A national purchasing body is placing a framework contract for driverless pallet trucks, for the central stores of hospitals, post and road services. Those stores can't staff their night shifts, and people are hurt moving heavy pallets of paper, drinks and salt. The truck takes a pallet from a marked place on the floor, carries it along aisles that people also use, and sets it down elsewhere. About 150 are needed a year.

It works indoors on level, dry concrete. In a shift it moves half the time, loaded for half of that, with up to 20 pallets an hour. It must refuse an overweight pallet, and have a stop within reach on either side. The stores' own fitters maintain it, so wearing parts should follow published standards where these exist. Bids are compared on price and function: this is a middle-priced product.

| Need | Target or limit |
|---|---|
| Payload | 3000 kg, load centre 600 mm from the fork heel |
| Pallet | 1200 × 1000 mm, open bottom, opening 95 mm high (ISO 6780) |
| Fork face | two forks, 175 × 1150 mm, at 510 mm centres |
| Fork top, raised | at least 175 mm |
| Lifting speed, loaded | 25 mm/s |
| Travel speed, loaded | 1.2 m/s |
| Length; width over everything | 2150 mm; 1000 mm |
| Height | 1800 mm |
| Turning radius | 1800 mm |
| Mass, with energy store | 900 kg |
| Shift between charges | 8 h |
| Charging | unattended, from the stores' 24 V, 100 A chargers |
| Floor lips | up to 5 mm |
| Detection of persons | both directions, PL d (ISO 3691-4) |

The designer's answer:

## What three tonnes does to the wheels

The payload's centre lies 1395 mm behind the nose. With the drive wheel at 172 and the load rollers at about 1537 to 1584, the rollers take most of it: about 13.5 kN on the floor under each fork when lowered, and 14 when raised, with the truck's own share. The drive wheel keeps up to about 9 kN.

Everything on the forks rises as far as the lifting ram does. The ram must therefore carry the payload plus about 400 kg of frame and battery: 3400 × 9.81 = 33 kN before friction.

## Lifting inside a 60 mm blade

The fork top must pass under 95 mm. It is 85 lowered and 90 on entry, 5 up. That leaves a blade 60 deep, and 75 at the roller arms, with about 13 mm under the lowest part, the arms' hubs, on entry.

| Choice | Taken | Rejected, and why |
|---|---|---|
| Raising the fork tips | one cylinder in front, push rods to the rollers | a cylinder in each fork: 58 kN at 180 bar needs a 64 mm bore, more than the blade's depth |
| Rollers | two per fork on a rocking bogie | one: 13.5 kN on a roller rated 800 kg (7.8 kN) |
| Energy | lithium iron phosphate, 60 kg | lead-acid: 4.8 kWh at 30 Wh/kg and 80% discharge is 200 kg, and the truck reaches 950 kg |
| Steered drive | motor fixed to the deck, gearbox turns | motor turning too: its power and encoder cables would twist through 180° |

A 55 mm ram gives 42.7 kN at 180 bar and 47.5 kN at the 200 bar relief setting. The difference from 33 kN is for bush friction. A flow of 3.6 l/min over 2376 mm² is 25 mm/s. It takes 1.1 kW of hydraulic power from a 1.5 kW unit. A check valve holds the load, and a pressure sensor weighs it, so that the safety controller can refuse an overweight pallet.

## From ram to rollers

The drive frame keeps its height. The load frame, with battery and forks, rises 110 mm on two pairs of 200 mm links. The lower pair turns a rocker shaft, whose levers push a rod along each fork. The rod swings a bell crank, and the rollers go down.

- **Rod.** Lowered, the crank works at 130 mm against about 30: 13.5 × 130 / 30 = 58 kN. The M24 × 2 adjuster has 384 mm², so 151 MPa, or about 250 with the bending that the bushes' friction adds, against a yield of 660. The 60 × 25 bar, 932 mm between pins, buckles at about 186 kN as a plain bar.
- **Rocker shaft.** The rod's 58 kN acts 54 mm inside each bearing, and the link's 13.5 kN acts square to it, 170 mm inside. Their 3.1 and 2.3 kN m combine to 3.9 kN m, or 115 MPa in a 70 mm solid bar. With 39 MPa of torsion that makes about 135 MPa.
- **Fork.** The thrust pulls about 37 mm below the blade's centroid: 2.1 kN m / 21 cm³ + 58 kN / 2650 mm² is about 125 MPa in S355.
- **Arm pin.** Each end carries 30 kN over 17 mm: 330 MPa in a 25 mm pin, hence 42CrMo4.
- **Bushes.** The arm's run at 30 kN / (25 × 20) = 60 MPa, so rods, arms and bogies get greased bimetal bushes with a way in for grease. Links, rocker and casters are loaded less and run dry on PTFE.

## Driving and steering one wheel

Rolling resistance at 2% of 3810 kg is 750 N, or 86 N m on a 230 mm wheel. The drive gives 200 N m, and 500 at peak, within the gearbox's 550. At 28:1, 1.2 m/s means 2790 rpm. Continuous power is 200 N m × 10.4 rad/s = 2.1 kW, from a 2.2 kW motor. The spring-applied brake holds 20 × 28 = 560 N m at the wheel, of which a grip of 0.5 under 8 kN lets about 460 through.

Turning the wheel on the spot needs about 9 kN × 0.7 × 75/4 mm = 120 N m. A 400 W servo through 50:1 and an 84/18 gear pair gives 250 N m at 75°/s, which takes 330 W. A four-point slewing bearing carries the unit under the deck. Stop pins lie just beyond ±90°.

Casters steady the nose. A fixed caster would lift the drive wheel on a lip, so each has a spring: 107 N/mm × 10 mm puts 0.7 kN on the wheel. It can rise at least 8 mm.

## Seeing people past a closed nose

A scanner at ankle height would need a long slit round the skirt, which takes the knocks. Three safety radars look through the plastic hood instead and cover 103° to each side. Forks first, a safety laser on the drive frame scans 55 mm above the floor, under the raised load.

With a grip of 0.5 under 8 kN, the loaded truck brakes at about 1 m/s². It stops in 0.7 m, plus 0.4 m of reaction. The front field is 1.5 m long.

This costs three gaps:

- The front radar stands 410 high and looks 10° down, so it misses a person lying 200 high nearer than 1.2 m. An obstacle laser in the front plate covers that floor, but isn't safety rated. A safety laser, PL d, must take its place. It is too deep for the gap before the drive wheel, so the nose must grow, by no more than the 190 mm that the turning radius leaves.
- Lowered forks hide the rear laser. The truck then creeps at 0.3 m/s in a marked zone, with tip sensors, lamp and sounder. A fourth safety radar, on a bracket above the fork heels, watches the way in, as forks that lead while lowered are empty. It then stands 610 high and leans 10°, so that its beam reaches from level to 20° down. It sees a person lying 200 high from 1.13 m on, and the fork tips are 1.24 m away; upright, it would miss that person for 1.1 m beyond the tips. It can't tell a pallet from a person, so its field must end short of the pallet as the truck closes in; how much that leaves unwatched has to be tested.
- With the forks up, each bogie casts a shadow in the rear laser's plane. A tip sensor looks into it, but isn't safety rated. Two more safety lasers, outside the forks, must look into these shadows; whether they and their guards fit within 1000 mm of width has to be worked out.

The navigation laser stands on an arch and mast, its window about 1.61 m up, and looks forward, away from the load. How truly it brings the forks to a marked pallet has to be tested.

## Making 150 a year

No press tool pays at this number, and only the caster treads get an injection mould. The frames are cut plate, bent where needed and welded. Seats and pivots that must line up are machined after welding.

| Pieces | Material | Process | What it asks of the shape |
|---|---|---|---|
| Deck, webs, frame lugs, fork tops and sides, links, roller arms | S355 | laser or plasma, bore, ream | flat outlines |
| Skirt, box sides, arch, covers | S235 | laser, press brake or rolls | one thickness, open bends |
| Rocker shaft | S355 bar | saw, grind | plain cylinder |
| Rod sockets | S355 | turn; tap after welding | round |
| Pins, ball cap | 42CrMo4 | turn; pins from quenched and tempered bar | round |
| Ring gear, pinion | 42CrMo4 | turn, hob, harden | straight teeth |
| Hood, cap, lid | ABS | vacuum form, rout | draft and large rounds |
| Thrust rings | acetal | turn | round |
| Caster treads | TPU | injected round the hub | grooves in the hub to key it |
| Electrics panels | aluminium | laser | flat |

Drives, gearbox, slewing bearing, load rollers, hydraulics, battery, sensors and controllers are bought.

## Seven cables across a moving joint

Battery leads, two signal trunks, key, lamp and navigation leads cross the lift in upturned loops, clamped on both frames, which roll as the frame rises. The hydraulic hose stays on the drive frame, since power unit and cylinder both do. Fork-tip leads are clipped under the fork tops, and potted in a groove past the rod head and windows.

## Building and reaching it

1. Weld both frames, reaming the pivots while they can be reached.
2. Bolt the drive unit up under the deck, then lower the motor from above.
3. Pin in the cylinder, hang the rear laser, and build rocker, rods and rollers into the load frame.
4. Join the frames by the links, then add casters, power unit, panels and cables.
5. Fit hood, arch and mast, lower in the battery and close the lid.

A lift-off door reaches the battery's power and signal plugs, the open lid its charging plug, and a rear cover the controllers. The battery lifts out upward behind the backrest. With the forks up, the arms' grease nipples are reached through small windows in the fork tops.

## Check against the brief

| Target | Verdict |
|---|---|
| 3000 kg at 600 mm | to be tested; the stresses above are static, and below yield: 135 of about 325 MPa in the rocker shaft, 330 of 750 in the arm pins. At up to 20 loaded lifts an hour, the fatigue of the welds on shaft and forks must be worked out before release |
| Pallet and fork face | met, but for the arm pins and keepers, which stand 7 mm out of the forks' inner sides: 175 × 1150 at 510; top at 90 under 95. Only 5 mm is left, of which the tips' setting, in steps of 4 mm, can take 2: the floor must be flat, and each truck's fork tops measured. The keepers' screws leave 320 mm between the forks; the buyer must say whether its pallets' middle blocks pass |
| Raised height | met: 195 mm |
| Lifting speed | 25 mm/s if the pump keeps its 3.6 l/min at load pressure, which has to be timed. At 20 pallets an hour, two lifts and two lowerings, one of each empty, take 17 of each one's 180 s; whether the rest is enough depends on the stores' routes, still to be asked for |
| Travel speed | met hood first: 86 N m needed, 200 available; with the forks leading, the safety controller allows only 0.3 m/s, and it is open whether the buyer needs more that way |
| Length; width | met without the safety lasers still to be added: 1945; 897 with the pendant, which hangs outside the 850 body |
| Height | met: 1633 mm |
| Turning radius | met with the present nose: about 1.61 m lowered, 1.56 m raised; to be worked out again for the longer one |
| Mass | met with the present nose: 810 kg; the longer one and the added lasers must stay within the 90 kg left |
| 8 h shift | to be tested: about 0.5 kW (loaded travel 0.3; empty travel, lifts and electronics 0.2) × 8 h = 4 kWh of 4.8 |
| Charging | not shown: the side contacts take 24 V, 100 A, but the buyer must say whether the stores' chargers suit a lithium battery and can answer its charging relay; docking unattended is to be tested |
| 5 mm lips | to be tested: casters rise 8 mm or more, but at a square edge the loaded front rollers need 14 kN × 0.55 = 7.7 kN of push, and the drive wheel grips at about 4; the truck must cross with some speed, and can't start against the edge; stopped there, it must back off and take the lip again at 0.3 m/s, which carries 170 J for a rise that takes 70 |
| Persons, PL d | missed in the near field ahead, in the bogies' shadows and, with lowered forks, on the last stretch before the pallet; the safety lasers named above must close the first two, and the site's risk assessment must cover what they and the heel radar leave |
| Stop on either side | met: hood button and pendant |
| Overload refused | to be tested: bush friction blurs the pressure reading |
| Standard wearing parts | met for wheel bearings, bushes, retaining rings and nipples; drive wheel, load rollers, swivel and slewing bearings are makers' types, and caster wheels and thrust rings are made to drawing |
| Middle price | not costed; must be before a bid |

The model below still has the present, shorter nose and none of the added lasers. They hold up its release: no truck may work among people until they are fitted, and they and the heel radar are proven.

design.py (build123d, millimetres) builds the pieces and their assembly, and ends with product, the parts list, where each made piece names the folder of its shop programs. Its other words: bodies: what moves as one, the first standing still; joins: how the copies of a body hold; joints: a tree, each at 0 in the pose drawn; stops: copies that meet at the end of a range; loops: pins that close a linkage; couples: gears, screws, belts and cables; rolls: how it runs on the floor; springs: their two ends; cables: drawn only; order: each copy with the way it comes from, and how far; show: about six seconds of the product at work; along: threaded on before the wire is fixed; carries: the load of its use; yearly: how many are made in a year; spec: the ratings, loads, sizes and flows of such a product; drives: what moves each axis; tools: tool points with their payload; unit: two parts of one bought reducer or screw. Part 1 of 5:

FILE: design.py
import functools
import math

from build123d import *

# Autonomous pallet jack, 3000 kg. y runs from the nose to the fork tips, +x is the side of the battery door.


def polar(radius, degrees, centre=(0, 0)):
    return (centre[0] + radius * math.cos(math.radians(degrees)), centre[1] + radius * math.sin(math.radians(degrees)))


# ---------------------------------------------------------------- sizes
LENGTH, WIDTH = 1945, 850
STROKE, LIFT = 110, 80  # the forks stand LIFT above their lowest place

# ISO metric screws
PITCH = {3: 0.5, 4: 0.7, 5: 0.8, 6: 1, 8: 1.25, 10: 1.5, 12: 1.75, 16: 2, 24: 2}  # M24 is fine
CORE = {3: 2.5, 4: 3.3, 5: 4.2, 6: 5, 8: 6.8, 10: 8.5, 12: 10.2, 16: 14, 24: 22}
CLEAR = {3: 3.4, 4: 4.5, 5: 5.5, 6: 6.6, 8: 9, 10: 11, 12: 13.5, 16: 17.5}
RUN, PRESS, TIGHT, SNUG, MOUTH = 0.05, 0.05, 0.03, 0.02, 0.5  # play of a pin; interference of a bush, a dowel and a bearing ring; lead-in of a hole

# Skirt and front plate
SKIRT_T, SKIRT_HALF, SKIRT_BOTTOM, SKIRT_TOP, SKIRT_REAR, SKIRT_HORN = 10, 390, 35, 210, 320, 260
SKIRT_CORNER_X, SKIRT_CORNER_Y, SKIRT_R = 292, 122, 40
PLATE_HALF, PLATE_SLOT_Z, PLATE_SLOT = 250, 116, (66, 25)
PLATE_SCREWS = [(s * 228, z) for s in (1, -1) for z in (75, 150)]
GUARD_Y, GUARD_Z, GUARD_SPACER_T, GUARD_T = (245, 292), (32, 68), 10, 25
GUARD_MID, GUARD_ROUND, BUFFER_T = sum(GUARD_Z) / 2, 4, 10
GUARD_SCREWS = [(y, GUARD_MID) for y in (269, 283)]
SKIRT_HOLE, SKIRT_HOLE_D = (240, 96), 6

# Drive frame
RAIL_T, RAIL_HALF = 20, 266
RAIL_REAR = SKIRT_T + RAIL_T
WEB_X, WEB_T, FRAME_REAR = 150, 15, 372
DECK_Z, DECK_T, DECK_HALF, DECK_FRONT, REGISTER = 320, 20, 220, 37, 2
DECK_TOP = DECK_Z + DECK_T
SPOT_FACE, MOTOR_SPOT_D, SERVO_SPOT_D, DECK_NOTCH, CYLINDER_NOTCH_Y = 1, 208, 124, (-85, 362), 306
SPOT_Z = DECK_TOP - SPOT_FACE
SIDE_DECK_T = 12
SIDE_DECK_Z = SKIRT_TOP - SIDE_DECK_T
BEAM_Y, BEAM_T, BEAM_Z = 335, 20, (180, 258)
BULKHEAD_Y, BULKHEAD_T = 320, 20
UPRIGHT_X, UPRIGHT_T, UPRIGHT_Y, UPRIGHT_TOP = 347, 20, (284, 340), 660
STANDOFF_T, STANDOFF_Z = 50, 548
LUG_T = 15

# Drive unit and steering. The motor stands still on the deck and the gearbox turns under it, so that no cable is steered
STEER_Y, WHEEL_D, WHEEL_W, WHEEL_PCD = 172, 230, 75, 90
HELICAL_RATIO, BEVEL_RATIO, LAYSHAFT_X = 5.6, 5, -75
MODULE, RING_TEETH, PINION_TEETH, BACKLASH = 3, 84, 18, 0.2
GEAR_Z, GEAR_W, PINION_W, SPIGOT_D = 262, 25, 27, 160
SLEW_D, SLEW_SPLIT, SLEW_TOP = 270, 208, DECK_Z + REGISTER
INNER_PCR, OUTER_PCR = 93, 122
GEARBOX_SCREWS = [polar(INNER_PCR, s * a) for s in (1, -1) for a in (20, 70, 115)]
MOTOR_SCREWS = [polar(INNER_PCR, 45 + 90 * k) for k in range(4)]
SERVO_ANGLE = 50
SERVO = polar(MODULE * (RING_TEETH + PINION_TEETH) / 2, SERVO_ANGLE, (0, STEER_Y))
SERVO_PILOT, SERVO_PCR, SERVO_FLANGE_T = 80, 50, 12  # a 90 mm planetary reducer
DECK_OPENING, REGISTER_D, SERVO_SEAT = SPIGOT_D, SLEW_D + 0.1, SERVO_PILOT + 0.2
SERVO_SCREWS = [polar(SERVO_PCR, SERVO_ANGLE + 45 + 90 * k, SERVO) for k in range(4)]
SLEW_SCREWS = [polar(OUTER_PCR, SERVO_ANGLE + 30 + 60 * k) for k in range(6)]
MOTOR_D, MOTOR_FLANGE_TOP, MOTOR_TOP, BRAKE_TOP = 160, 356, 535, 580
COUPLING_Z, COUPLING_HUB_L, COUPLING_GAP = 299, 24, 4
COUPLING_HUB_D, SHAFT_FLAT, HUB_SCREW, HUB_SCREW_L, HUB_SCREW_Z, HUB_PLAY = 34, 8, 5, 8, 19.5, 0.02  # the hub's set screw, and its play on the motor's shaft
PHASE_Y, PHASE_PITCH, PHASE_Z = 14, 22, 546
CASE_UNDER, FLAG_T, FLAG_R, FLAG_SCREWS = 234, 12, (70, 134), [polar(INNER_PCR, a) for a in (-8, -57)]
STOP_PIN_D, STOP_PIN_L, STOP_REACH, STOP_OFFSET, STOP_Z = 20, 60, 123, 22, 222
HOME_SWITCH = (STEER_Y, CASE_UNDER - FLAG_T / 2)
WASHER_D, WASHER_T = 34, 4

# Casters
CASTER_X, CASTER_Y, CASTER_TRAIL, CASTER_D, CASTER_W, CASTER_HUB_D = 283, 365, 30, 110, 44, 94
CASTER_PIVOT, CASTER_ARM_Z, CASTER_ARM_T = (165, 150), 130, 40
KINGPIN_Z, KINGPIN_FLANGE_T, CASTER_CHEEK_T = 115, 12, 8
SPRING_Y, SPRING_D, SPRING_WIRE, SPRING_COILS, SPRING_POCKET, SPRING_FREE = 300, 36, 6, 4.5, 27, 65
SPRING_Z = CASTER_ARM_Z + CASTER_ARM_T - SPRING_POCKET
SPRING_FITTED, BUMP = SIDE_DECK_Z - SPRING_Z, 7
BEARING_BORE, BEARING_D, BEARING_W, BEARING_SPLIT, SPACER_T = 20, 47, 14, 28.6, 3  # ball bearing 6204
SWIVEL_BORE, SWIVEL_D, SWIVEL_W, SWIVEL_SPLIT = 25, 52, 37, 38  # double-row taper roller bearing
CASTER_GAP = CASTER_W / 2 + SPACER_T + 0.5  # with the wheel's end play

# Forks: the pallet face is 175 x 1150 at 510 centres
FORK_W, FORK_L, FORK_DEPTH, FORK_X, FORK_LOW = 175, 1150, 75, 255, 85
FORK_TOP, FORK_T, FORK_SIDE_T, HEEL = FORK_LOW + LIFT, 8, 12, LENGTH - FORK_L
FORK_UNDER, FORK_BOTTOM, FORK_INSIDE = FORK_TOP - FORK_T, FORK_TOP - FORK_DEPTH, FORK_W / 2 - FORK_SIDE_T
BLADE_DEPTH, ENTRY_LIFT = 60, 5  # lowered, the blade is 25 off the floor; at ENTRY_LIFT its top passes under the 95 high opening of an open-bottom pallet, ISO 6780
NOSE_Y, NOSE_HALF, NOSE_T, NOSE_H = 1855, 58, 6, 32
ROLLER_D, ROLLER_W, ROLLER_HUB_D, BOGIE_HALF, BOGIE_T = 80, 85, 64, 50, 8
BOGIE_X = ROLLER_W / 2 + SPACER_T + 0.3  # with the roller's end play
ARM_X, ARM_T, ARM_L, ARM_EAR, ARM_EAR_ANGLE = 54.5, 20, 130, 32, 106
ARM_SHIM_T, EAR_WINDOW_X = 0.5, (42, FORK_INSIDE + 2)  # the window overlaps the fork's side, and leaves no ledge over the arm's ear

# Lift linkage, points as (y, z)
LINK_L, LINK_T, LOWER_LINK_X, UPPER_LINK_X, LINK_PLAY = 200, 20, 129, 176, 1
LINK_ANGLE = math.degrees(math.asin((LIFT - STROKE / 2) / LINK_L))
LOWER_PIVOT, UPPER_PIVOT = (355, 150), (166, 440)
ROCKER = polar(LINK_L, LINK_ANGLE, LOWER_PIVOT)
UPPER_EYE = polar(LINK_L, LINK_ANGLE, UPPER_PIVOT)
ROCKER_D, ROCKER_BOSS, SHAFT_BUSH_D, THRUST_T = 70, 46, 75, 8
ROCKER_LUG_X, ROCKER_LUG_T, ROCKER_LUG_R, LUG_CORNER_R, LUG_FOOT_T = 294, 30, 55, 30, 70
LUG_SCREWS = [(ROCKER_LUG_X + ROCKER_LUG_T / 2, ROCKER[1] + s * 69) for s in (1, -1)]
CHEEK_L, CHEEK_ANGLE = 58, -113
ROD_FRONT = polar(CHEEK_L, CHEEK_ANGLE + LINK_ANGLE, ROCKER)
ARM_PIVOT = (1460, FORK_TOP - 55)
KEEPER_T, KEEPER_EDGE, KEEPER_SCREWS = 4, 8.5, [(ARM_PIVOT[0] - v, ARM_PIVOT[1]) for v in (36, 56)]
ARM_ANGLE = -math.degrees(math.asin((ARM_PIVOT[1] - ROLLER_D / 2) / ARM_L))
BOGIE = polar(ARM_L, ARM_ANGLE, ARM_PIVOT)
ROD_REAR = polar(ARM_EAR, ARM_ANGLE + ARM_EAR_ANGLE, ARM_PIVOT)
ROD_L = math.dist(ROD_FRONT, ROD_REAR)
ROD_ANGLE = math.degrees(math.atan2(ROD_REAR[1] - ROD_FRONT[1], ROD_REAR[0] - ROD_FRONT[0]))
ROD_T, ROD_W, EYE_W, EYE_L = 25, 60, 30, 80
ADJUSTER, ADJUSTER_L, ADJUSTER_GAP, ADJUSTER_NUT_T, SOCKET_D, SOCKET_L = 24, 90, 30, 12, 40, 60  # the rod's 58 kN give the stud 150 MPa, and 250 with the bushes' friction
LINK_PIN, ROD_PIN, EAR_PIN, ARM_PIN, BOGIE_PIN, CYLINDER_PIN, CASTER_PIN = 20, 25, 20, 25, 16, 25, 20  # from quenched and tempered bar
# Wrapped bushes ISO 3547. Those of links, rocker and casters are PTFE lined, and run dry at 35 MPa or less.
# Those of rods, arms and bogies swing under 54 to 77 MPa: they are greased bimetal bushes, rated 140 MPa oscillating, each with its own nipple.
BUSH_D, ARM_BUSH_D, BOGIE_BUSH_D, NIPPLE, GREASE_WAY, GREASE_OUTLET = 23, 28, 18, 6, 3, 2
LINK_GRIP, ROD_GRIP = LINK_T + 2 * (LINK_PLAY + LUG_T), EYE_W + 1 + 2 * LUG_T
CYLINDER, CYLINDER_D, RAM_D, BALL_Z, BALL_D = (345, 287), 68, 55, 586.5, 24.8
CYLINDER_LUG_X, CYLINDER_LUG_T = 35, 20
BRACKET_Z, BRACKET_T, BRACKET_HALF, CAP_FLANGE_T = 558, 20, 55, 20
BALL_CAP_SCREWS = [polar(28, 45 + 90 * k) for k in range(4)]

# Battery box and stepped box
BOX_HALF, BOX_SIDE_T, BOX_FRONT, BOX_REAR, BOX_BOTTOM, BOX_SEAM, BOX_TOP = 390, 8, 350, 622, 108, 693, 742
BOX_STEP_Y, HAND_SLOT, HAND_SLOT_SIZE = (472, 502), (285, 691.5), (104, 25)
BOX_INSIDE = BOX_HALF - BOX_SIDE_T
FRONT_WALL_Y, FRONT_WALL_T, REAR_WALL_T, FLOOR_Z, FLOOR_T = 388, 20, 20, 280, 30
BAY_Y, BAY_Z = (FRONT_WALL_Y + FRONT_WALL_T, BOX_REAR - REAR_WALL_T), FLOOR_Z + FLOOR_T
BAY_MID = sum(BAY_Y) / 2
DOOR_Y, DOOR_Z, DOOR_GAP, DOOR_TILT, STRIP_T = (410, 597), (216, 658), 1.5, 15, 4
LATCH_Y, LATCH_Z, LATCH_T, LATCH_THROW = 506, 597, 3, 10
LATCH_SCREWS = [(u * 39.5, v * 42) for u in (1, -1) for v in (1, -1)]
STEP_HALF, STEP_T, STEP_BOTTOM, STEP_TOP, STEP_WALL_T, STEP_FLOOR_Z, STEP_FLOOR_T = 375, 5, 135, 600, 10, 322, 20
SERVICE_SCREWS, SERVICE_T = [(x, z) for x in (-341, 341) for z in (365, 555)], 2
BATTERY_HALF, BATTERY_W, BATTERY_FOOT_T = 280, 165, 8  # it lifts out behind the backrest
BATTERY_Y = BAY_Y[1] - 4 - BATTERY_W / 2
BATTERY_SCREWS = [(s * 296, BATTERY_Y + v) for s in (1, -1) for v in (-60, 60)]
WALL_PORT, REAR_PORT, WALL_PORT_D, REAR_PORT_D, LEAD_PORT_D = (342, 500), (346, 420), 60, 30, 22  # cable holes
CHARGE_Z, SWITCH_X, SWITCH_FLAG_Z = 450, 320, 340
VANE_T, VANE_H, VANE_Y, VANE_SHIM_T, VANE_SLOT, VANE_SCREW_X = 3, 36, 361.5, 3, 20, (268, 286)  # the switch flag; slots set its height and shims its gap

# Hood, cap and lid; TRIM is what the forming tools run on past the trim lines
TRIM, RIM_GAP, HOOD_T, COVER_T = 20, 0.2, 4, 3
HOOD_NOSE, HOOD_REAR, HOOD_TOP, HOOD_HALF = 15, 372, 692, 377
HOOD_DRAFT, HOOD_SLOPE, HOOD_STEP_LEAN, HOOD_STEP_FOOT = 1.5, 13, 22, (232, 585)
HOOD_CORNER_X, HOOD_CORNER_NORMAL = 292, (0.8, -0.6, 0.045)
HOOD_CREASE_X, HOOD_SHOULDER_NORMAL = 335, (0.5, -0.37, 1)
HOOD_FRONT_R, HOOD_CURVE_Z = 1000, 280
HOOD_CREASE_R, HOOD_COVE_R, HOOD_ROUND_R, HOOD_EDGE_R = 60, 25, 24, 18
PANEL_BOTTOM, PANEL_HALF, PANEL_FLARE, PANEL_R, PANEL_DEPTH, PANEL_WALL = 300, 150, 24, 70, 12, 42
PANEL_RIM_R, PANEL_COVE_R = 22, 6
HOOD_SLOT_HALF, HOOD_SLOT_Y, HOOD_SLOT_R, HOOD_NOTCH_Y, HOOD_NOTCH_Z = 125, 80, 12, 282, (545, 664)
HOOD_SCREW, PAD_T = (328, 276), 5
COLLAR_D, COLLAR_HOLE, COLLAR_FLANGE, LONG_COLLAR, SHORT_COLLAR, TAPE_T = 8.5, 9, 1, 9.1, 3.3, 1
BUTTONS = {"stop": (190, 318), "key": (245, 328), "reset": (-235, 322), "sounder": (-300, 328)}
CONTROL_HOLE = 22.5  # for 22 mm controls, IEC 60947-5-1
CONTROL_PLATE, CONTROL_PLATE_T, PLATED, CONTROL_PLATE_SCREWS = (160, 300, 297, 350), 2, ("stop", "key"), [(220, 305), (220, 342)]
CAP_HALF, CAP_FOOT, CAP_TILT, CAP_DRAFT, CAP_L, CAP_EDGE_R = 123, (86, 545), 14, 2, 292, 12
CAP_PROFILE = [(90, 522), (62, 680, 48), (270, 708, 250), (420, 700)]
DISH_Y, DISH_D, DISH_DEPTH, INSERT_D = 172, 186, 5, 120
CAP_SCREWS = [(116, 595), (200, 668)]
STAY_T, STAY_Y, STAY_TOE, STAY_SCREWS = 6, (58, 92), 192, [(160, 75), (180, 75)]
LID_HALF, LID_Y, LID_TOP, LID_DRAFT, LID_R = 381, (391, 631), 799, 3, 8
LID_SCREW_X, LID_SCREW_Z, LID_CREST_Y, LID_SLOPE = 200, 751, 422, 8
HOOK_X, HOOK_T, HOOK_REACH = 254, 8, 7
TRAY_X, TRAY_HALF, TRAY_REAR, TRAY_DEPTH, TRAY_RIM_R, TRAY_COVE_R = 205, 72, 110, 11, 12, 4

# Arch, backrest and mast
ARCH_HALF, ARCH_T, ARCH_Y, ARCH_TOP, ARCH_R = WIDTH / 2, 8, (256, 358), 1327, 70
ARCH_INSIDE, ARCH_KNEE, ARCH_TOE = ARCH_HALF - ARCH_T, 545, (403, 492)
TOE_REAR = 328  # the toe is cut back to here, clear of the rising battery box
ARCH_BOX, ARCH_BOX_END, ARCH_SHEET = 30, 1182, 3
ARCH_SCREWS = [(328, 563), (328, 604), (328, 644), (294, 563)]
PENDANT_PORT, PENDANT_PORT_D = (ARCH_SCREWS[3][0], ARCH_SCREWS[2][1]), 9
CROSS_Z, CROSS_T, CROSS_SCREW_Y = 863, 5, 290
COVER_X, LEG_COVER_T, COVER_REAR, COVER_SCREW_Z, COVER_LUG = 386, 2, 340, (662, 850), 25
BACKREST_Y, BACKREST_T, BACKREST_Z, BACKREST_WINDOW = 417, 6, (866, 1168), (362, 938, 1100)
SADDLE_HALF, SADDLE_T, SADDLE_BOLTS = 120, 4, [(100, 285), (-100, 285)]
POST_W, POST_D, POST_WALL, POST_Y, POST_Z = 50, 30, 2, 295, ARCH_TOP + SADDLE_T
POST_BOLT_X, POST_BOLT_Z, POST_SLEEVE, STRAP_T = 4, (1345, 1383), (10, 1.5), 4
HEAD_Z, HEAD_T, HEAD_HALF, HEAD_Y, POST_COLLAR_T = 1580, 5, 92, (196, 352), 6
HOUSING_HALF, HOUSING_H, HOUSING_T, HOUSING_Y = 66, 48, 2, (200, 348)
HEAD_SCREWS = [(s * 81, y) for s in (1, -1) for y in (209, 339)]
NAV_Y, NAV_HALF_L, NAV_SCREW_X, MAST_CABLE_X = 238, 35, 24, -12
PENDANT_Y, PENDANT_Z, GUARD_TILT, PENDANT_GUARD = 257, 648, 12, (245, 770)
PENDANT_GUARD_SCREWS, CRADLE_T = [(30, 16), (30, -16)], 3
PENDANT_X = -ARCH_HALF - CRADLE_T - 20

# Electrics, each module as (centre u, v on its panel, width, height, depth, screw size)
POWER_PANEL_T, POWER_PANEL_Y, POWER_PANEL_TOP, POWER_PANEL_SCREWS = 8, (70, 318), 520, (88, 152)
CONTROL_PANEL_T, CONTROL_SCREWS = 6, [(x, z) for x in (-310, 310) for z in (370, 550)]
EAR, EAR_T = 7, 5
INVERTER, SERVO_DRIVE = (246, 420, 116, 180, 65, 6), (122, 450, 66, 110, 45, 4)
CONTACTOR, FUSE, BRANCH = (130, 265, 56, 60, 60, 5), (236, 253, 90, 36, 60, 5), (240, 300, 106, 44, 25, 5)
NEAR_JUNCTION, FAR_JUNCTION, JUNCTION_PITCH = (122, 366, 66, 54, 36, 4), (-108, 335, 66, 54, 36, 4), 20
COMPUTER, SAFETY = (-200, 470, 170, 120, 55, 4), (-40, 470, 80, 100, 70, 4)
NETWORK, CONVERTER = (95, 398, 90, 50, 35, 4), (235, 470, 80, 110, 40, 4)
BOARD_AT, BOARD_SIZE, BOARD_T, BOARD_POST = (95, 495), (120, 90), 2, 10
BOARD_HOLES = [(u * (BOARD_SIZE[0] / 2 - 5), v * (BOARD_SIZE[1] / 2 - 5)) for u in (1, -1) for v in (1, -1)]
BOARD_PLUGS = {"supply": (-36, -32), "near tip": (-12, -32), "pallet": (12, -32), "far tip": (36, -32), "network": (-36, 32), "lamps": (-12, 32), "computer": (12, 32), "safety": (36, 32)}
SENSOR_PORT_Y, TIP_LANE_X, TIP_CLIP_Y, SENSOR_RECESS = 740, 52, (900, 1100, 1280, 1740), 2
TIP_GROOVE, GROOVE_W, GROOVE_DEPTH = [(TIP_LANE_X, 1300), (TIP_LANE_X, 1350), (33, 1385), (33, 1484), (TIP_LANE_X, 1503), (TIP_LANE_X, 1720)], 5, 4
PUMP, PUMP_FOOT_T = (290, 190), 10
PUMP_SCREWS = [(u * 48, v * 56) for u in (1, -1) for v in (1, -1)]
LASER_HEAD_D, LASER_HEAD_H, LASER_BEAM, LASER_SCREW_X, LASER_BRACKET_T, LASER_POCKET = 40, 24, 63, 32, 5, 5
LASER_SETBACK, LASER_SOCKET, WEB_PORT = LASER_HEAD_D / 2 + 0.5, (35, 13, -35), (50, 250)
SCANNER_W, SCANNER_H, SCANNER_BEAM, SCAN_Z, HANGER_T = 80, 95, 67, 55, 10  # the safety laser scans under the raised forks, and under their pallet's bottom at 73
SCANNER_TOP, HANGER_SCREWS = SCAN_Z + SCANNER_BEAM, [(s * 36, 196) for s in (1, -1)]
SCANNER_SCREWS = [(s * 28, -v) for s in (1, -1) for v in (10, 36)]
RADAR_W, RADAR_T, RADAR_SOCKET_X, RADAR_SCREWS = 100, 30, 10, [(u * 28, v * 42) for u in (1, -1) for v in (1, -1)]
CORNER_RADAR, CORNER_RADAR_TURN, FRONT_RADAR = (314, 68, 272), 53, (0, 52, 410)  # the middles of their faces, behind the hood's corners and its front panel
RADAR_PLATE_T, BRIDGE_T, BRIDGE_LEG_X, BRIDGE_SCREWS = 6, 5, (63, 83), [(s * 73, 58) for s in (1, -1)]
HEEL_RADAR, HEEL_RADAR_TILT, HEEL_PORT = (705, 690), 10, (-RADAR_SOCKET_X, 676)  # the middle of its face as (y, z), and its cable's hole in the step as (x, y)
FIXED_CLAMP, LIFTED_CLAMP, CLAMP_SCREWS, CLAMP_FOOT_T = (240, 545), (345, 555), (24, 35), 5  # each as (x, z)
LOOP_PITCH, LOOP_Z, LOOP_EXIT_X = 14, 596, 310
ANTENNA_Z, ANTENNA_SCREW_X, ANTENNA_FOOT_T = 724, 20, 4
SWITCH_SCREW_V, SWITCH_H, PALLET_SWITCH_Z = 13, 13, FORK_TOP + 30


# ---------------------------------------------------------------- sketches and features
XY, YZ = Plane.XY, Plane.YZ
XZ = Plane(origin=(0, 0, 0), x_dir=(1, 0, 0), z_dir=(0, -1, 0))
UP, DOWN, NEAR, FAR, BACK, FRONT = (0, 0, 1), (0, 0, -1), (1, 0, 0), (-1, 0, 0), (0, 1, 0), (0, -1, 0)
SIDES = (1, -1)


def tan(degrees):
    return math.tan(math.radians(degrees))


def outline(plane, *corners):
    """A closed sketch through corners (u, v), or (u, v, radius) where they are rounded."""
    spots, edges, ends = [Vector(*c[:2]) for c in corners], [], []
    for k, corner in enumerate(corners):
        here = spots[k]
        back, on = (spots[k - 1] - here).normalized(), (spots[(k + 1) % len(spots)] - here).normalized()
        radius, half = corner[2] if len(corner) > 2 else 0, math.radians(back.get_angle(on)) / 2
        reach = radius / math.tan(half)
        crown = here + (back + on).normalized() * (radius / math.sin(half) - radius) if radius else None
        ends.append((here + back * reach, crown, here + on * reach))
    for (start, crown, end), following in zip(ends, ends[1:] + ends[:1]):
        if crown is not None:
            edges.append(Edge.make_three_point_arc(start, crown, end))
        if (following[0] - end).length > 1e-6:
            edges.append(Edge.make_line(end, following[0]))
    return plane * Face(Wire(edges))


def rectangle(plane, u0, u1, v0, v1, radius=0):
    return outline(plane, (u0, v0, radius), (u1, v0, radius), (u1, v1, radius), (u0, v1, radius))


def disc(plane, centre, diameter):
    return plane * Face(Wire([Edge.make_circle(diameter / 2, Plane(origin=(*centre, 0)))]))


def flank(a, b):
    """The outward angle of the tangent that runs counter-clockwise from one circle (u, v, radius) to the next."""
    return math.degrees(math.atan2(b[1] - a[1], b[0] - a[0]) - math.acos((a[2] - b[2]) / math.dist(a[:2], b[:2])))


def lobes(plane, *circles):
    """A lever's sketch: the band round circles (u, v, radius), listed counter-clockwise."""
    normals, edges = [flank(a, b) for a, b in zip(circles, circles[1:] + circles[:1])], []
    for k, a in enumerate(circles):
        b, start = circles[(k + 1) % len(circles)], normals[k - 1]
        sweep = (normals[k] - start) % 360
        edges.append(Edge.make_three_point_arc(*(polar(a[2], start + sweep * f, a) for f in (0, 0.5, 1))))
        edges.append(Edge.make_line(polar(a[2], normals[k], a), polar(b[2], normals[k], b)))
    return plane * Face(Wire(edges))


def both(*corners):
    """The corners of one half, and their mirror images across u = 0."""
    return [*corners, *((-c[0], *c[1:]) for c in reversed(corners) if c[0])]


def bent(plane, thickness, *path):
    """The section of a bent sheet. path is one face, with the inside radius at each bend; the metal lies to its left."""
    spots, one, other = [Vector(*c[:2]) for c in path], [], []
    for k, corner in enumerate(path):
        runs = [(b - a).normalized() for a, b in zip(spots[max(k - 1, 0):k + 1], spots[max(k - 1, 0) + 1:k + 2])]
        left = sum((Vector(-r.Y, r.X) for r in runs), Vector()).normalized()
        across = spots[k] + left * (thickness / left.dot(Vector(-runs[0].Y, runs[0].X)))
        radii = (0, 0) if len(runs) == 1 else (corner[2] + thickness, corner[2])[::1 if runs[0].cross(runs[1]).Z > 0 else -1]
        one.append((*corner[:2], radii[0]))
        other.append((across.X, across.Y, radii[1]))
    return outline(plane, *one, *reversed(other))


def pad(sketch, amount, way=None, mode=Mode.ADD):
    """Extrudes a sketch along way; without one, along the positive axis that it faces."""
    extrude(sketch, amount, dir=way or tuple(round(abs(v)) for v in sketch.normal_at()), mode=mode)


def window(sketch):
    """Cuts a sketch right through."""
    extrude(sketch, 2500, both=True, mode=Mode.SUBTRACT)


def trim(sketch):
    """Keeps what lies within a sketch."""
    extrude(sketch, 2500, both=True, mode=Mode.INTERSECT)


def block(x0, x1, y0, y1, z0, z1, radius=0, mode=Mode.ADD):
    pad(rectangle(XY.offset(z0), x0, x1, y0, y1, radius), z1 - z0, mode=mode)


def boss(diameter, start, way, length, mode=Mode.ADD):
    add(Solid.make_cylinder(diameter / 2, length, Plane(origin=start, z_dir=way)), mode=mode)


def holes(plane, diameter, centres):
    """Through holes square to a plane."""
    add([Solid.make_cylinder(diameter / 2, 5000, Plane(origin=plane.from_local_coords((*c, -2500)), z_dir=plane.z_dir)) for c in centres], mode=Mode.SUBTRACT)


def reamed(builder, plane, diameter, centres):
    """Through holes for a pin or a bush, with a lead-in at each mouth."""
    holes(plane, diameter, centres)
    chamfer([e for e in builder.edges(Select.LAST).filter_by(GeomType.CIRCLE) if abs(2 * e.radius - diameter) < 1e-6], MOUTH)


def sink(size, mouth, way):
    """A clearance hole with the countersink of an ISO 10642 screw."""
    head = 2.24 * size + 0.1
    add(Solid.make_cone(head / 2, 0, head / 2, Plane(origin=mouth, z_dir=way)), mode=Mode.SUBTRACT)
    boss(CLEAR[size], mouth, way, 30, Mode.SUBTRACT)


def tapped(size, mouth, way, depth):
    """A blind thread, with its tap drill three pitches deeper."""
    core, deep = CORE[size] / 2, depth + 3 * PITCH[size]
    section = outline(XZ, (0, 0), (size / 2, 0), (size / 2, depth), (core, depth), (core, deep), (0, deep + core / tan(59)))
    add(Plane(origin=mouth, z_dir=way) * Solid.revolve(section, 360, Axis.Z), mode=Mode.SUBTRACT)


def turned(*corners, mode=Mode.ADD):
    """Revolves a half section (radius, z) about z."""
    revolve(outline(XZ, *corners), Axis.Z, mode=mode)


def slice_off(point, normal):
    """Takes away all that lies beyond a plane."""
    split(bisect_by=Plane(origin=point, z_dir=normal), keep=Keep.BOTTOM)


def edges_between(part, first, second):
    """The edges where a face that passes the first test meets one that passes the second."""
    found = [{e for f in part.faces() if test(f) for e in f.edges()} for test in (first, second)]
    return list(found[0] & found[1])


def facing(normal):
    return lambda face: face.geom_type == GeomType.PLANE and face.normal_at().dot(Vector(normal).normalized()) > 0.9999


def at(point, way=UP, turn=0):
    """Places a piece with its origin at point and its z along way."""
    return Location(Plane(origin=point, z_dir=way, x_dir=(0, 1, 0) if abs(Vector(way).normalized().X) > 0.9 else (1, 0, 0))) * Rot(0, 0, turn)


def span(side, inner, thickness):
    """Where a plate begins that lies from inner outward on that side."""
    return inner if side > 0 else -inner - thickness


# ---------------------------------------------------------------- formed covers
@functools.cache
def hood_body(inset):
    """The hood as one solid, run on past its trim lines; inset = its wall gives the forming tool."""
    rear, bottom = HOOD_REAR + TRIM, SKIRT_TOP - TRIM

    def inside(point, normal):
        slice_off(Vector(point) - Vector(normal).normalized() * inset, normal)

    def mirrored(v, side):
        return (side * v[0], v[1], v[2])

    side_normal = (1, -tan(HOOD_DRAFT), 0)
    slope_normal, step_normal, deck_normal = (0, -tan(HOOD_SLOPE), 1), (0, -1, tan(HOOD_STEP_LEAN)), (0, -tan(HOOD_DRAFT), 1)
    with BuildPart() as step:
        block(-400, 400, 150, rear, 450, 800)
        inside((0, *HOOD_STEP_FOOT), step_normal)
        inside((0, HOOD_REAR, HOOD_TOP), deck_normal)
        for s in SIDES:
            inside((s * HOOD_HALF, HOOD_REAR, 0), mirrored(side_normal, s))
    with BuildPart() as hood:
        pad(hood_front(inset, rear, bottom), 800, NEAR)
        inside((0, *HOOD_STEP_FOOT), slope_normal)
        for s in SIDES:
            inside((s * HOOD_HALF, HOOD_REAR, 0), mirrored(side_normal, s))
            inside((s * HOOD_CORNER_X, HOOD_NOSE, SKIRT_TOP), mirrored(HOOD_CORNER_NORMAL, s))
            inside((s * HOOD_CREASE_X, *HOOD_STEP_FOOT), mirrored(HOOD_SHOULDER_NORMAL, s))
        add(hood_panel(inset), mode=Mode.SUBTRACT)
        front = lambda f: f.geom_type == GeomType.CYLINDER and abs(f.radius + inset - HOOD_FRONT_R) < 0.01
        fillet(edges_between(hood.part, front, lambda f: HOOD_CURVE_Z + 5 < f.bounding_box().min.Z < PANEL_BOTTOM + PANEL_R), PANEL_RIM_R - inset)
        add(step.part)
        shoulder = lambda f: any(facing(mirrored(HOOD_SHOULDER_NORMAL, s))(f) for s in SIDES)
        corner = lambda f: any(facing(mirrored(HOOD_CORNER_NORMAL, s))(f) for s in SIDES)
        side = lambda f: any(facing(mirrored(side_normal, s))(f) for s in SIDES)
        fillet(edges_between(hood.part, facing(slope_normal), shoulder), HOOD_CREASE_R - inset)
        low = lambda f: f.bounding_box().max.Z < HOOD_STEP_FOOT[1] + 15 and f.bounding_box().min.Z > 450
        fillet(edges_between(hood.part, facing(step_normal), low), HOOD_COVE_R + inset)
        fillet(edges_between(hood.part, facing(step_normal), facing(deck_normal)) + edges_between(hood.part, corner, side), HOOD_ROUND_R - inset)
        trimmed = lambda f: facing(BACK)(f) or facing(DOWN)(f)
        cut_edges = {e for f in hood.faces() if trimmed(f) for e in f.edges()}
        fillet([e for e in sharp_edges(hood.part) if e not in cut_edges], HOOD_EDGE_R - inset)
    return hood.part


def sharp_edges(part):
    """The edges at which two faces meet at an angle."""
    beside = {}
    for face in part.faces():
        for edge in face.edges():
            beside.setdefault(edge, []).append(face)
    return [e for e, faces in beside.items() if len(faces) == 2 and faces[0].normal_at(e @ 0.5).get_angle(faces[1].normal_at(e @ 0.5)) > 3]


def hood_front(inset, rear, bottom):
    """The hood's side view: upright at the bottom, then curving back."""
    centre, radius = (HOOD_NOSE + HOOD_FRONT_R, HOOD_CURVE_Z), HOOD_FRONT_R - inset
    arc = [polar(radius, 180 - a, centre) for a in (0, 11, 22)]
    corners = [arc[2], (rear, arc[2][1]), (rear, bottom), (arc[0][0], bottom), arc[0]]
    return YZ.offset(-400) * Face(Wire([Edge.make_three_point_arc(*arc), *(Edge.make_line(a, b) for a, b in zip(corners, corners[1:]))]))


def hood_panel(inset):
    """The sunk front panel: a pocket with sloping walls, open to the top."""
    def rim(y):
        lift = (HOOD_NOSE - y) * tan(PANEL_WALL) + inset / math.cos(math.radians(PANEL_WALL))
        foot = PANEL_BOTTOM - lift
        half = lambda z: PANEL_HALF + (z - PANEL_BOTTOM) * tan(PANEL_FLARE) + lift / math.cos(math.radians(PANEL_FLARE))
        return outline(XZ.offset(-y), *both((half(foot), foot, PANEL_R + lift), (half(590), 590)))

    with BuildPart() as pocket:
        loft([rim(HOOD_NOSE - 5), rim(HOOD_NOSE + 70)], ruled=True)
        pad(hood_front(inset + PANEL_DEPTH, 200, 250), 800, NEAR, Mode.SUBTRACT)
        floor = pocket.faces().filter_by(GeomType.CYLINDER).sort_by(SortBy.AREA)[-1]
        fillet(floor.edges().sort_by(Axis.Z)[:-1], PANEL_COVE_R + inset)
    return pocket.part


def hood_deck(x, y):
    """A place on the hood's rear deck."""
    return Pos(x, y, HOOD_TOP - (HOOD_REAR - y) * tan(HOOD_DRAFT)) * Rot(HOOD_DRAFT, 0, 0)


def control_place(button):
    return hood_deck(*BUTTONS[button]) * Pos(0, 0, CONTROL_PLATE_T if button in PLATED else 0)


def make_hood():
    with BuildPart() as hood:
        add(hood_body(0))
        add(hood_body(HOOD_T), mode=Mode.SUBTRACT)
        trim(rectangle(YZ, 0, HOOD_REAR, SKIRT_TOP + RIM_GAP, 800))
        pad(rectangle(XY.offset(530), -HOOD_SLOT_HALF, HOOD_SLOT_HALF, HOOD_SLOT_Y, 400, HOOD_SLOT_R), 200, mode=Mode.SUBTRACT)
        for s in SIDES:
            pad(rectangle(YZ.offset(s * 365), HOOD_NOTCH_Y, 400, *HOOD_NOTCH_Z), 20, (s, 0, 0), Mode.SUBTRACT)
        holes(YZ, COLLAR_HOLE, [HOOD_SCREW])
        for diameter, spots in ((CONTROL_HOLE, BUTTONS.values()), (CLEAR[4], CONTROL_PLATE_SCREWS)):
            for spot in spots:
                add(hood_deck(*spot) * Pos(0, 0, -10) * Solid.make_cylinder(diameter / 2, 20), mode=Mode.SUBTRACT)
    return hood.part


def make_control_plate():
    with BuildPart() as plate:
        pad(rectangle(XY, *CONTROL_PLATE, 6), CONTROL_PLATE_T)
        holes(XY, CONTROL_HOLE, [BUTTONS[button] for button in PLATED])
        holes(XY, CLEAR[4], CONTROL_PLATE_SCREWS)
    return plate.part


CAP_PLACE = Pos(0, *CAP_FOOT) * Rot(CAP_TILT, 0, 0)
DISH_SLOPE = math.degrees(math.atan2(CAP_PROFILE[2][1] - CAP_PROFILE[1][1], CAP_PROFILE[2][0] - CAP_PROFILE[1][0]))
DISH_PLACE = Pos(0, DISH_Y, CAP_PROFILE[1][1] + (DISH_Y - CAP_PROFILE[1][0]) * tan(DISH_SLOPE)) * Rot(DISH_SLOPE, 0, 0) * Pos(0, 0, -DISH_DEPTH)


def cap_side(side):
    """The frame of the cap's drafted side: x = 0 is its outer face."""
    return Pos(side * CAP_HALF, 0, CAP_FOOT[1]) * Rot(0, -side * CAP_DRAFT, 0) * Pos(0, 0, -CAP_FOOT[1])


@functools.cache
def cap_body(inset):
    """The steering cap as one solid, on its sloping rim; inset = its wall gives the forming tool."""
    with BuildPart() as cap:
        block(-150, 150, 0, 420, 480, 750)
        normals = []
        for a, b in zip(CAP_PROFILE, CAP_PROFILE[1:]):
            normals.append(Vector(0, a[1] - b[1], b[0] - a[0]).normalized())
            slice_off(Vector(0, *a[:2]) - normals[-1] * inset, normals[-1])
        for k in (1, 2):
            fillet(edges_between(cap.part, facing(normals[k - 1]), facing(normals[k])), CAP_PROFILE[k][2] - inset)
        for s in SIDES:
            normal = Vector(s, 0, tan(CAP_DRAFT)).normalized()
            slice_off(Vector(s * CAP_HALF, 0, CAP_FOOT[1]) - normal * inset, normal)
        cut_edges = {e for f in cap.faces() if facing(BACK)(f) or facing(DOWN)(f) for e in f.edges()}
        fillet([e for e in sharp_edges(cap.part) if e not in cut_edges], CAP_EDGE_R - inset)
        floor = DISH_D / 2 - 2 * DISH_DEPTH + inset * tan(15)
        add(DISH_PLACE * Pos(0, 0, -inset) * Solid.make_cone(floor, floor + 20 * tan(60), 20), mode=Mode.SUBTRACT)
    with BuildPart() as upright:
        add(CAP_PLACE.inverse() * cap.part)
        trim(rectangle(YZ, -50, CAP_L + TRIM, -TRIM, 300))
    return upright.part


def make_cap():
    with BuildPart() as cap:
        add(cap_body(0))
        add(cap_body(COVER_T), mode=Mode.SUBTRACT)
        trim(rectangle(YZ, -50, CAP_L, 0, 300))
        for s in SIDES:
            for screw in CAP_SCREWS:
                add(CAP_PLACE.inverse() * cap_side(s) * at((s * 5, *screw), (-s, 0, 0)) * Solid.make_cylinder(COLLAR_HOLE / 2, 15), mode=Mode.SUBTRACT)
    return cap.part


def make_cap_insert():
    with BuildPart() as insert:
        turned((0, 0), (INSERT_D / 2, 0), (INSERT_D / 2, 3), (INSERT_D / 2 - 3, 5), (10, 7), (0, 7))
    return insert.part


@functools.cache
def lid_body(inset):
    """The battery lid as one solid, crowned to the rear and the ends, with two trays that open forward."""
    def inside(point, normal):
        slice_off(Vector(point) - Vector(normal).normalized() * inset, normal)

    top = Plane(origin=(0, LID_CREST_Y, LID_TOP), x_dir=NEAR, z_dir=(0, tan(LID_SLOPE), 1))
    with BuildPart() as lid:
        block(-400, 400, 380, 640, BOX_TOP - TRIM, 820)
        inside(top.origin, top.z_dir)
        for s in SIDES:
            grow = inset * tan(22.5)
            rims = [rectangle(top.offset(z - inset), s * TRAY_X - TRAY_HALF - e, s * TRAY_X + TRAY_HALF + e, -80 - e, TRAY_REAR + e, 12 + e) for z, e in ((-TRAY_DEPTH, grow), (20 - TRAY_DEPTH, grow + 20))]
            loft(rims, ruled=True, mode=Mode.SUBTRACT)
        wall = lambda f: 0.7 < f.normal_at().dot(top.z_dir) < 0.72
        fillet(edges_between(lid.part, wall, lambda f: facing(top.z_dir)(f) and f.bounding_box().size.X > 2 * TRAY_X), TRAY_RIM_R - inset)
        fillet(edges_between(lid.part, wall, lambda f: facing(top.z_dir)(f) and f.bounding_box().size.X < TRAY_X), TRAY_COVE_R + inset)
        inside((0, LID_Y[0], BOX_TOP), (0, -1, tan(LID_DRAFT)))
        inside((0, LID_Y[1], BOX_TOP), (0, 1, tan(LID_DRAFT)))
        inside(top.origin, (0, -tan(35), 1))
        for s in SIDES:
            inside((s * LID_HALF, 0, BOX_TOP), (s, 0, tan(LID_DRAFT)))
        for s in SIDES:
            inside((s * 305, LID_CREST_Y, LID_TOP), (s * tan(20), tan(4), 1))
        cut_edges = {e for f in lid.faces() if facing(DOWN)(f) for e in f.edges()}
        fillet([e for e in sharp_edges(lid.part) if e not in cut_edges], LID_R - inset)
    return lid.part


def make_lid():
    with BuildPart() as lid:
        add(lid_body(0))
        add(lid_body(COVER_T), mode=Mode.SUBTRACT)
        trim(rectangle(YZ, 300, 700, BOX_TOP + RIM_GAP, 900))
        for s in SIDES:
            boss(COLLAR_HOLE, (s * LID_SCREW_X, LID_Y[1] + 5, LID_SCREW_Z), FRONT, 15, Mode.SUBTRACT)
    return lid.part


def make_lid_hook():
    """Cemented under a tray; its toe slides into the front wall's hand slot and holds the lid's front down."""
    tray = lambda y: (y, LID_TOP - (y - LID_CREST_Y) * tan(LID_SLOPE) - (TRAY_DEPTH + COVER_T) / math.cos(math.radians(LID_SLOPE)))
    front, toe, tip = BAY_Y[0] + 1, HAND_SLOT[1] + HAND_SLOT_SIZE[1] / 2 - 0.3, BAY_Y[0] - HOOK_REACH
    with BuildPart() as hook:
        pad(outline(YZ, (tip, toe - 13, 2), (front + 12, toe - 13, 4), (front + 12, 750, 20), (456, 772), tray(456), tray(416), (front, 770), (front, toe), (tip + 3, toe), (tip, toe - 2)), HOOK_T)
    return hook.part


def make_cover_pad():
    with BuildPart() as cushion:  # between a formed cover and the steel behind it
        pad(disc(XY, (0, 0), 20), PAD_T)
        holes(XY, COLLAR_HOLE, [(0, 0)])
    return cushion.part


def collar(length):
    """Passes through a formed cover or a buffer, so that its screw tightens on metal."""
    bore, top = CLEAR[6] / 2, length + COLLAR_FLANGE
    with BuildPart() as sleeve:
        turned((bore, 0), (COLLAR_D / 2, 0), (COLLAR_D / 2, length), (6.25, length), (6.25, top), (bore, top))
    return sleeve.part


def make_long_collar():
    return collar(LONG_COLLAR)


def make_short_collar():
    return collar(SHORT_COLLAR)


# ---------------------------------------------------------------- drive frame; behind skirt, front plate and guards
def slot(plane, centre, length, width):
    return rectangle(plane, centre[0] - length / 2, centre[0] + length / 2, centre[1] - width / 2, centre[1] + width / 2, min(length, width) / 2)

def make_near_skirt():
    with BuildPart() as skirt:
        path = [(PLATE_HALF + 0.5, 0), (SKIRT_CORNER_X, 0, SKIRT_R), (SKIRT_HALF, SKIRT_CORNER_Y, SKIRT_R), (SKIRT_HALF, SKIRT_REAR + 5)]
        pad(bent(XY.offset(SKIRT_BOTTOM), SKIRT_T, *path), SKIRT_HORN)
        trim(outline(YZ, (-5, SKIRT_BOTTOM), (SKIRT_REAR, SKIRT_BOTTOM, 20), (SKIRT_REAR, SKIRT_HORN, 15), (288, SKIRT_HORN, 60), (142, SKIRT_TOP), (-5, SKIRT_TOP)))
        holes(YZ, CLEAR[6], GUARD_SCREWS)
        holes(YZ, SKIRT_HOLE_D, [SKIRT_HOLE])
    return skirt.part


def make_far_skirt():
    with BuildPart() as skirt:
        add(mirror(make_near_skirt(), YZ, mode=Mode.PRIVATE))
    return skirt.part


LASER_RECESS = (-50, 50, 96, 192)


def make_front_plate():
    with BuildPart() as plate:
        pad(rectangle(XZ, -PLATE_HALF + 1, PLATE_HALF - 1, SKIRT_BOTTOM, SKIRT_TOP, 1), SKIRT_T)
        window(slot(XZ, (0, PLATE_SLOT_Z), *PLATE_SLOT))
        pad(rectangle(XZ.offset(-SKIRT_T), *LASER_RECESS, 8), LASER_POCKET, FRONT, Mode.SUBTRACT)  # brings the laser up to the slot
        for x, z in PLATE_SCREWS:
            sink(10, (x, 0, z), BACK)
    return plate.part


def make_front_rail():
    with BuildPart() as rail:
        pad(rectangle(XZ, -RAIL_HALF, RAIL_HALF, 45, SKIRT_TOP), RAIL_T)
        window(rectangle(XZ, -135, 135, 70, 188, 20))
        holes(XZ, 10, PLATE_SCREWS)
    return rail.part


def make_web():
    with BuildPart() as web:
        pad(outline(YZ, (RAIL_REAR, 50), (290, 50, 30), (388, 122, 25), (388, 180, 10), (FRAME_REAR, 196), (FRAME_REAR, DECK_Z), (DECK_FRONT, DECK_Z), (RAIL_REAR, SKIRT_TOP)), WEB_T)
        holes(YZ, 36, [CASTER_PIVOT])
        window(rectangle(YZ, CYLINDER[0] - 19, 420, CYLINDER[1] - 18, CYLINDER[1] + 18, 17))  # the cylinder's pin passes here
        reamed(web, YZ, LINK_PIN, [LOWER_PIVOT])
        reamed(web, YZ, STOP_PIN_D - TIGHT, [(STEER_Y + STOP_OFFSET, STOP_Z)])
        holes(YZ, 4, [(HOME_SWITCH[0], HOME_SWITCH[1] + v * SWITCH_SCREW_V) for v in SIDES])
        holes(YZ, 8, [HOME_SWITCH])
        holes(YZ, LEAD_PORT_D, [WEB_PORT])
    return web.part


def make_side_deck():
    inside = SKIRT_HALF - SKIRT_T
    with BuildPart() as deck:
        pad(outline(XY, (WEB_X + WEB_T, RAIL_REAR), (RAIL_HALF + 1, RAIL_REAR), (RAIL_HALF + 1, SKIRT_T + 1), (286, SKIRT_T + 1, 38), (inside, 127, SKIRT_R),
                    (inside, UPRIGHT_Y[1] + 5, 5), (WEB_X + WEB_T, UPRIGHT_Y[1] + 5)), SIDE_DECK_T)
        holes(XY, 8, [(PUMP[0] + u, PUMP[1] + v) for u, v in PUMP_SCREWS])
        window(slot(XY, (CASTER_X, SPRING_Y), CLEAR[12], 19))
    return deck.part


def deck_plate():
    """The deck before its seats are faced."""
    with BuildPart() as deck:
        pad(outline(XY, *both((DECK_HALF, DECK_FRONT, 10), (DECK_HALF, FRAME_REAR, 10), (CYLINDER_LUG_X + 3, FRAME_REAR), (CYLINDER_LUG_X + 3, CYLINDER_NOTCH_Y, 20))), DECK_T)
        holes(XY, DECK_OPENING, [(0, STEER_Y)])
        holes(XY, CLEAR[10], [(x, STEER_Y + y) for x, y in SLEW_SCREWS])
        holes(XY, SERVO_SEAT, [SERVO])
        holes(XY, 6, SERVO_SCREWS)
        holes(XY, 10, [(x, STEER_Y + y) for x, y in MOTOR_SCREWS])
        holes(XY, 6, [(s * x, y) for s in SIDES for x, y in STAY_SCREWS] + BRIDGE_SCREWS)
        window(rectangle(XY, DECK_NOTCH[0] - 12, DECK_NOTCH[0] + 12, DECK_NOTCH[1], 400, 6))  # for the safety laser's cable
        holes(XY, 4, ears(FAR_JUNCTION))
        for y in POWER_PANEL_SCREWS:
            tapped(8, (DECK_HALF, y, DECK_T / 2), FAR, 15)
    return deck.part


def make_deck():
    """The seats of slewing bearing, traction motor and steering reducer are machined once webs, cylinder lugs and link posts are welded on, and are deeper than the weld pull."""
    with BuildPart() as deck:
        add(deck_plate())
        boss(REGISTER_D, (0, STEER_Y, 0), UP, REGISTER, Mode.SUBTRACT)
        for centre, diameter in (((0, STEER_Y), MOTOR_SPOT_D), (SERVO, SERVO_SPOT_D)):
            boss(diameter, (*centre, DECK_T), DOWN, SPOT_FACE, Mode.SUBTRACT)
    return deck.part


def make_beam():
    with BuildPart() as beam:
        pad(rectangle(XZ, -WEB_X, WEB_X, *BEAM_Z), BEAM_T)
        reamed(beam, XZ, STOP_PIN_D - TIGHT, [(-STOP_OFFSET, STOP_Z)])
        holes(XZ, 8, HANGER_SCREWS)
    return beam.part


def make_cylinder_lug():
    """The pair is reamed through the web's window, before the bulkheads and uprights are welded on."""
    with BuildPart() as lug:
        pad(outline(YZ, (322, BEAM_Z[1], 5), (FRAME_REAR, BEAM_Z[1], 5), (FRAME_REAR, DECK_Z), (316, DECK_Z), (316, 280)), CYLINDER_LUG_T)
        reamed(lug, YZ, CYLINDER_PIN, [CYLINDER])
    return lug.part


def make_link_lug():
    with BuildPart() as lug:
        pad(outline(YZ, (BEAM_Y - 8, 122, 20), (388, 122, 25), (388, 180, 10), (FRAME_REAR, 196), (FRAME_REAR, 235), (BEAM_Y + BEAM_T, 245), (BEAM_Y + BEAM_T, BEAM_Z[0]), (BEAM_Y - 8, BEAM_Z[0])), LUG_T)
        reamed(lug, YZ, LINK_PIN, [LOWER_PIVOT])
    return lug.part


def make_link_post():
    y, z = UPPER_PIVOT
    with BuildPart() as post:
        pad(outline(YZ, (y - 40, DECK_TOP), (y + 40, DECK_TOP), (y + 22, z + 24, 20), (y - 22, z + 24, 20)), LUG_T)
        reamed(post, YZ, LINK_PIN, [UPPER_PIVOT])
    return post.part


SWITCH_LEAD = 6  # the flag's top edge trips the upper switch this far before the stroke's end; its bottom edge leaves the lower one at ENTRY_LIFT
LIFT_SWITCH_Z = (SWITCH_FLAG_Z - VANE_H / 2 - LIFT + ENTRY_LIFT, SWITCH_FLAG_Z + VANE_H / 2 - LIFT + STROKE - SWITCH_LEAD)


def make_bulkhead():
    """Its horn carries the fixed end of the cable loops; the cables go forward between horn and upright."""
    inner, (x, z) = WEB_X + WEB_T, FIXED_CLAMP
    horn = [(x + 15, 410, 15), (x + 15, z - 45), (x + 45, z - 15), (x + 45, z + 11, 5), (x - 18, z + 11, 5), (x - 18, 262, 15)]
    with BuildPart() as bulkhead:
        pad(outline(XZ, (inner, SKIRT_TOP), (UPRIGHT_X, SKIRT_TOP), (UPRIGHT_X, 410), *horn, (inner, 262)), BULKHEAD_T)
        holes(XZ, 4, [(SWITCH_X, level + v * SWITCH_SCREW_V) for level in LIFT_SWITCH_Z for v in SIDES])
        holes(XZ, 8, [(SWITCH_X, level) for level in LIFT_SWITCH_Z])
        holes(XZ, 5, [(x + u, z) for u in CLAMP_SCREWS])
    return bulkhead.part


def arch_seat(bottom):
    """The outline that the arch bolts to; the mast's cable passes over its shoulder."""
    front, rear = UPRIGHT_Y
    return outline(YZ, (front, bottom), (rear, bottom), (rear, UPRIGHT_TOP), (314, UPRIGHT_TOP), (314, 600, 8), (front, 590))


def make_upright():
    with BuildPart() as upright:
        pad(arch_seat(SKIRT_TOP), UPRIGHT_T)
        holes(YZ, 6, [HOOD_SCREW])
    return upright.part


def make_standoff():
    with BuildPart() as standoff:
        pad(arch_seat(STANDOFF_Z), STANDOFF_T)
        holes(YZ, 8, ARCH_SCREWS)
    return standoff.part


def make_near_stay():
    """Drawn in the frame of the cap's side, against which it lies; its foot stands on the deck."""
    deck, inner = cap_side(1).inverse(), -COVER_T - STAY_T
    toe = (deck * Pos(STAY_TOE, 0, DECK_TOP)).position
    heel = (inner, toe.Z + (toe.X - inner) * tan(CAP_DRAFT), 8)
    front, rear = STAY_Y
    with BuildPart() as stay:
        pad(bent(XZ.offset(-front), STAY_T, (inner, 700), heel, (toe.X, toe.Z)), 200)
        trim(outline(YZ, (front, 300), (rear, 300), (rear, 385), (150, 560), (214, 655, 10), (214, 680, 8), (188, 680, 10), (102, 605, 10), (102, 520), (front, 400)))
        holes(YZ, 6, CAP_SCREWS)
        for screw in STAY_SCREWS:
            add(deck * Pos(*screw, DECK_Z) * Solid.make_cylinder(CLEAR[6] / 2, 2 * DECK_T), mode=Mode.SUBTRACT)
    return stay.part


def make_far_stay():
    with BuildPart() as stay:
        add(mirror(make_near_stay(), YZ, mode=Mode.PRIVATE))
    return stay.part


def make_caster_lug():
    y, z = CASTER_PIVOT
    with BuildPart() as lug:
        pad(outline(YZ, (y - 20, z - 22, 18), (y + 20, z - 22, 18), (y + 30, SIDE_DECK_Z), (y - 30, SIDE_DECK_Z)), LUG_T)
        reamed(lug, YZ, CASTER_PIN, [CASTER_PIVOT])
    return lug.part


def make_laser_bracket():
    """A shelf, welded square to the plate that its laser looks through."""
    with BuildPart() as bracket:
        block(-42, 42, -LASER_SETBACK, LASER_HEAD_D / 2, 0, LASER_BRACKET_T)
        holes(XY, 5, [(s * LASER_SCREW_X, 0) for s in SIDES])
    return bracket.part


def make_laser_hanger():
    """Hangs from the cross beam, and shields the safety laser from what passes under the drive wheel."""
    with BuildPart() as hanger:
        pad(rectangle(XZ, -52, 52, SCANNER_TOP - SCANNER_H - 2, HANGER_SCREWS[0][1] + 16, 8), HANGER_T)
        holes(XZ, CLEAR[8], HANGER_SCREWS)
        holes(XZ, CLEAR[5], [(u, SCANNER_TOP + v) for u, v in SCANNER_SCREWS])
    return hanger.part


def make_radar_plate():
    """Stands on a side deck; drawn about its radar's middle."""
    with BuildPart() as plate:
        pad(outline(XZ, *both((36, SKIRT_TOP - CORNER_RADAR[2]), (36, RADAR_W / 2, 4))), RADAR_PLATE_T)
        holes(XZ, 4, RADAR_SCREWS)
    return plate.part


def make_radar_bridge():
    """Straddles the traction motor's flange, and goes on after it."""
    (_, y, z), (inner, outer) = FRONT_RADAR, BRIDGE_LEG_X
    back, top, under = y + RADAR_T + BRIDGE_T, z + RADAR_W / 2, z - RADAR_W / 2
    with BuildPart() as bridge:
        pad(bent(YZ.offset(-outer), BRIDGE_T, (BRIDGE_SCREWS[0][1] - 12, DECK_TOP), (back, DECK_TOP, BRIDGE_T), (back, top)), 2 * outer)
        trim(outline(XZ, *both((0, under), (inner, under, 3), (inner, DECK_Z), (outer, DECK_Z), (outer, under + 30), (36, top))))
        holes(XY, CLEAR[6], BRIDGE_SCREWS)
        holes(XZ, 4, [(u, z + v) for u, v in RADAR_SCREWS])
    return bridge.part


def make_guard_spacer():
    with BuildPart() as spacer:
        pad(rectangle(YZ, GUARD_Y[0] - 2, GUARD_Y[1] + 2, GUARD_Z[0] + 4, GUARD_Z[1] + 5, 8), GUARD_SPACER_T)
        holes(YZ, CLEAR[6], GUARD_SCREWS)
    return spacer.part


def make_guard_shoe():
    """Drawn about its buffer's axis; turned over, it serves on the far side."""
    half = (GUARD_Z[1] - GUARD_Z[0]) / 2
    with BuildPart() as shoe:
        pad(rectangle(YZ.offset(-GUARD_T / 2), *GUARD_Y, -half, half, 6), GUARD_T)
        fillet(shoe.faces().sort_by(Axis.X)[-1].edges(), GUARD_ROUND)
        for y, _ in GUARD_SCREWS:
            tapped(6, (-GUARD_T / 2, y, 0), NEAR, 13)
        tapped(6, (0, GUARD_Y[0], 0), BACK, 10)
    return shoe.part


def make_guard_buffer():
    with BuildPart() as buffer:
        pad(disc(XY, (0, 0), 24), BUFFER_T)
        holes(XY, COLLAR_HOLE, [(0, 0)])
    return buffer.part


# ---------------------------------------------------------------- steering gear
def gear(teeth):
    """Involute teeth of 20 degrees, a tooth's middle on +x."""
    pitch = MODULE * teeth / 2
    base, tip, root = pitch * math.cos(math.radians(20)), pitch + MODULE, pitch - 1.25 * MODULE
    involute = lambda r: math.degrees(math.sqrt((r / base) ** 2 - 1) - math.acos(base / r)) if r > base else 0
    half = lambda r: 90 / teeth - math.degrees(BACKLASH / 2 / pitch) + involute(pitch) - involute(r)
    start = max(base, root)
    radii, edges = [start + (tip - start) * k / 4 for k in range(5)], []
    for k in range(teeth):
        middle = 360 * k / teeth
        for s in SIDES:
            edges.append(Edge.make_spline([Vector(*polar(r, middle + s * half(r))) for r in radii]))
            if start > root:
                edges.append(Edge.make_line(polar(root, middle + s * half(root)), polar(start, middle + s * half(start))))
        edges.append(Edge.make_three_point_arc(*(polar(tip, middle + s * half(tip)) for s in (-1, 0, 1))))
        edges.append(Edge.make_three_point_arc(*(polar(root, middle + a) for a in (half(root), 180 / teeth, 360 / teeth - half(root)))))
    return Face(Wire.combine(edges)[0])


def make_ring_gear():
    with BuildPart() as ring:
        pad(gear(RING_TEETH), GEAR_W)
        holes(XY, SPIGOT_D, [(0, 0)])
        holes(XY, CLEAR[10], GEARBOX_SCREWS)
    return ring.part


PINION_BORE, KEY_W, KEY_L, KEY_FOOT, KEYWAY_TO = 22, 6, 25, 7.5, 13.8  # parallel key DIN 6885, 6 x 6


def make_pinion():
    with BuildPart() as pinion:
        pad(gear(PINION_TEETH), PINION_W)
        holes(XY, PINION_BORE, [(0, 0)])
        window(rectangle(XY, 0, KEYWAY_TO, -KEY_W / 2, KEY_W / 2))
    return pinion.part


def make_end_washer():
    with BuildPart() as washer:
        pad(disc(XY, (0, 0), WASHER_D), WASHER_T)
        holes(XY, CLEAR[8], [(0, 0)])
    return washer.part
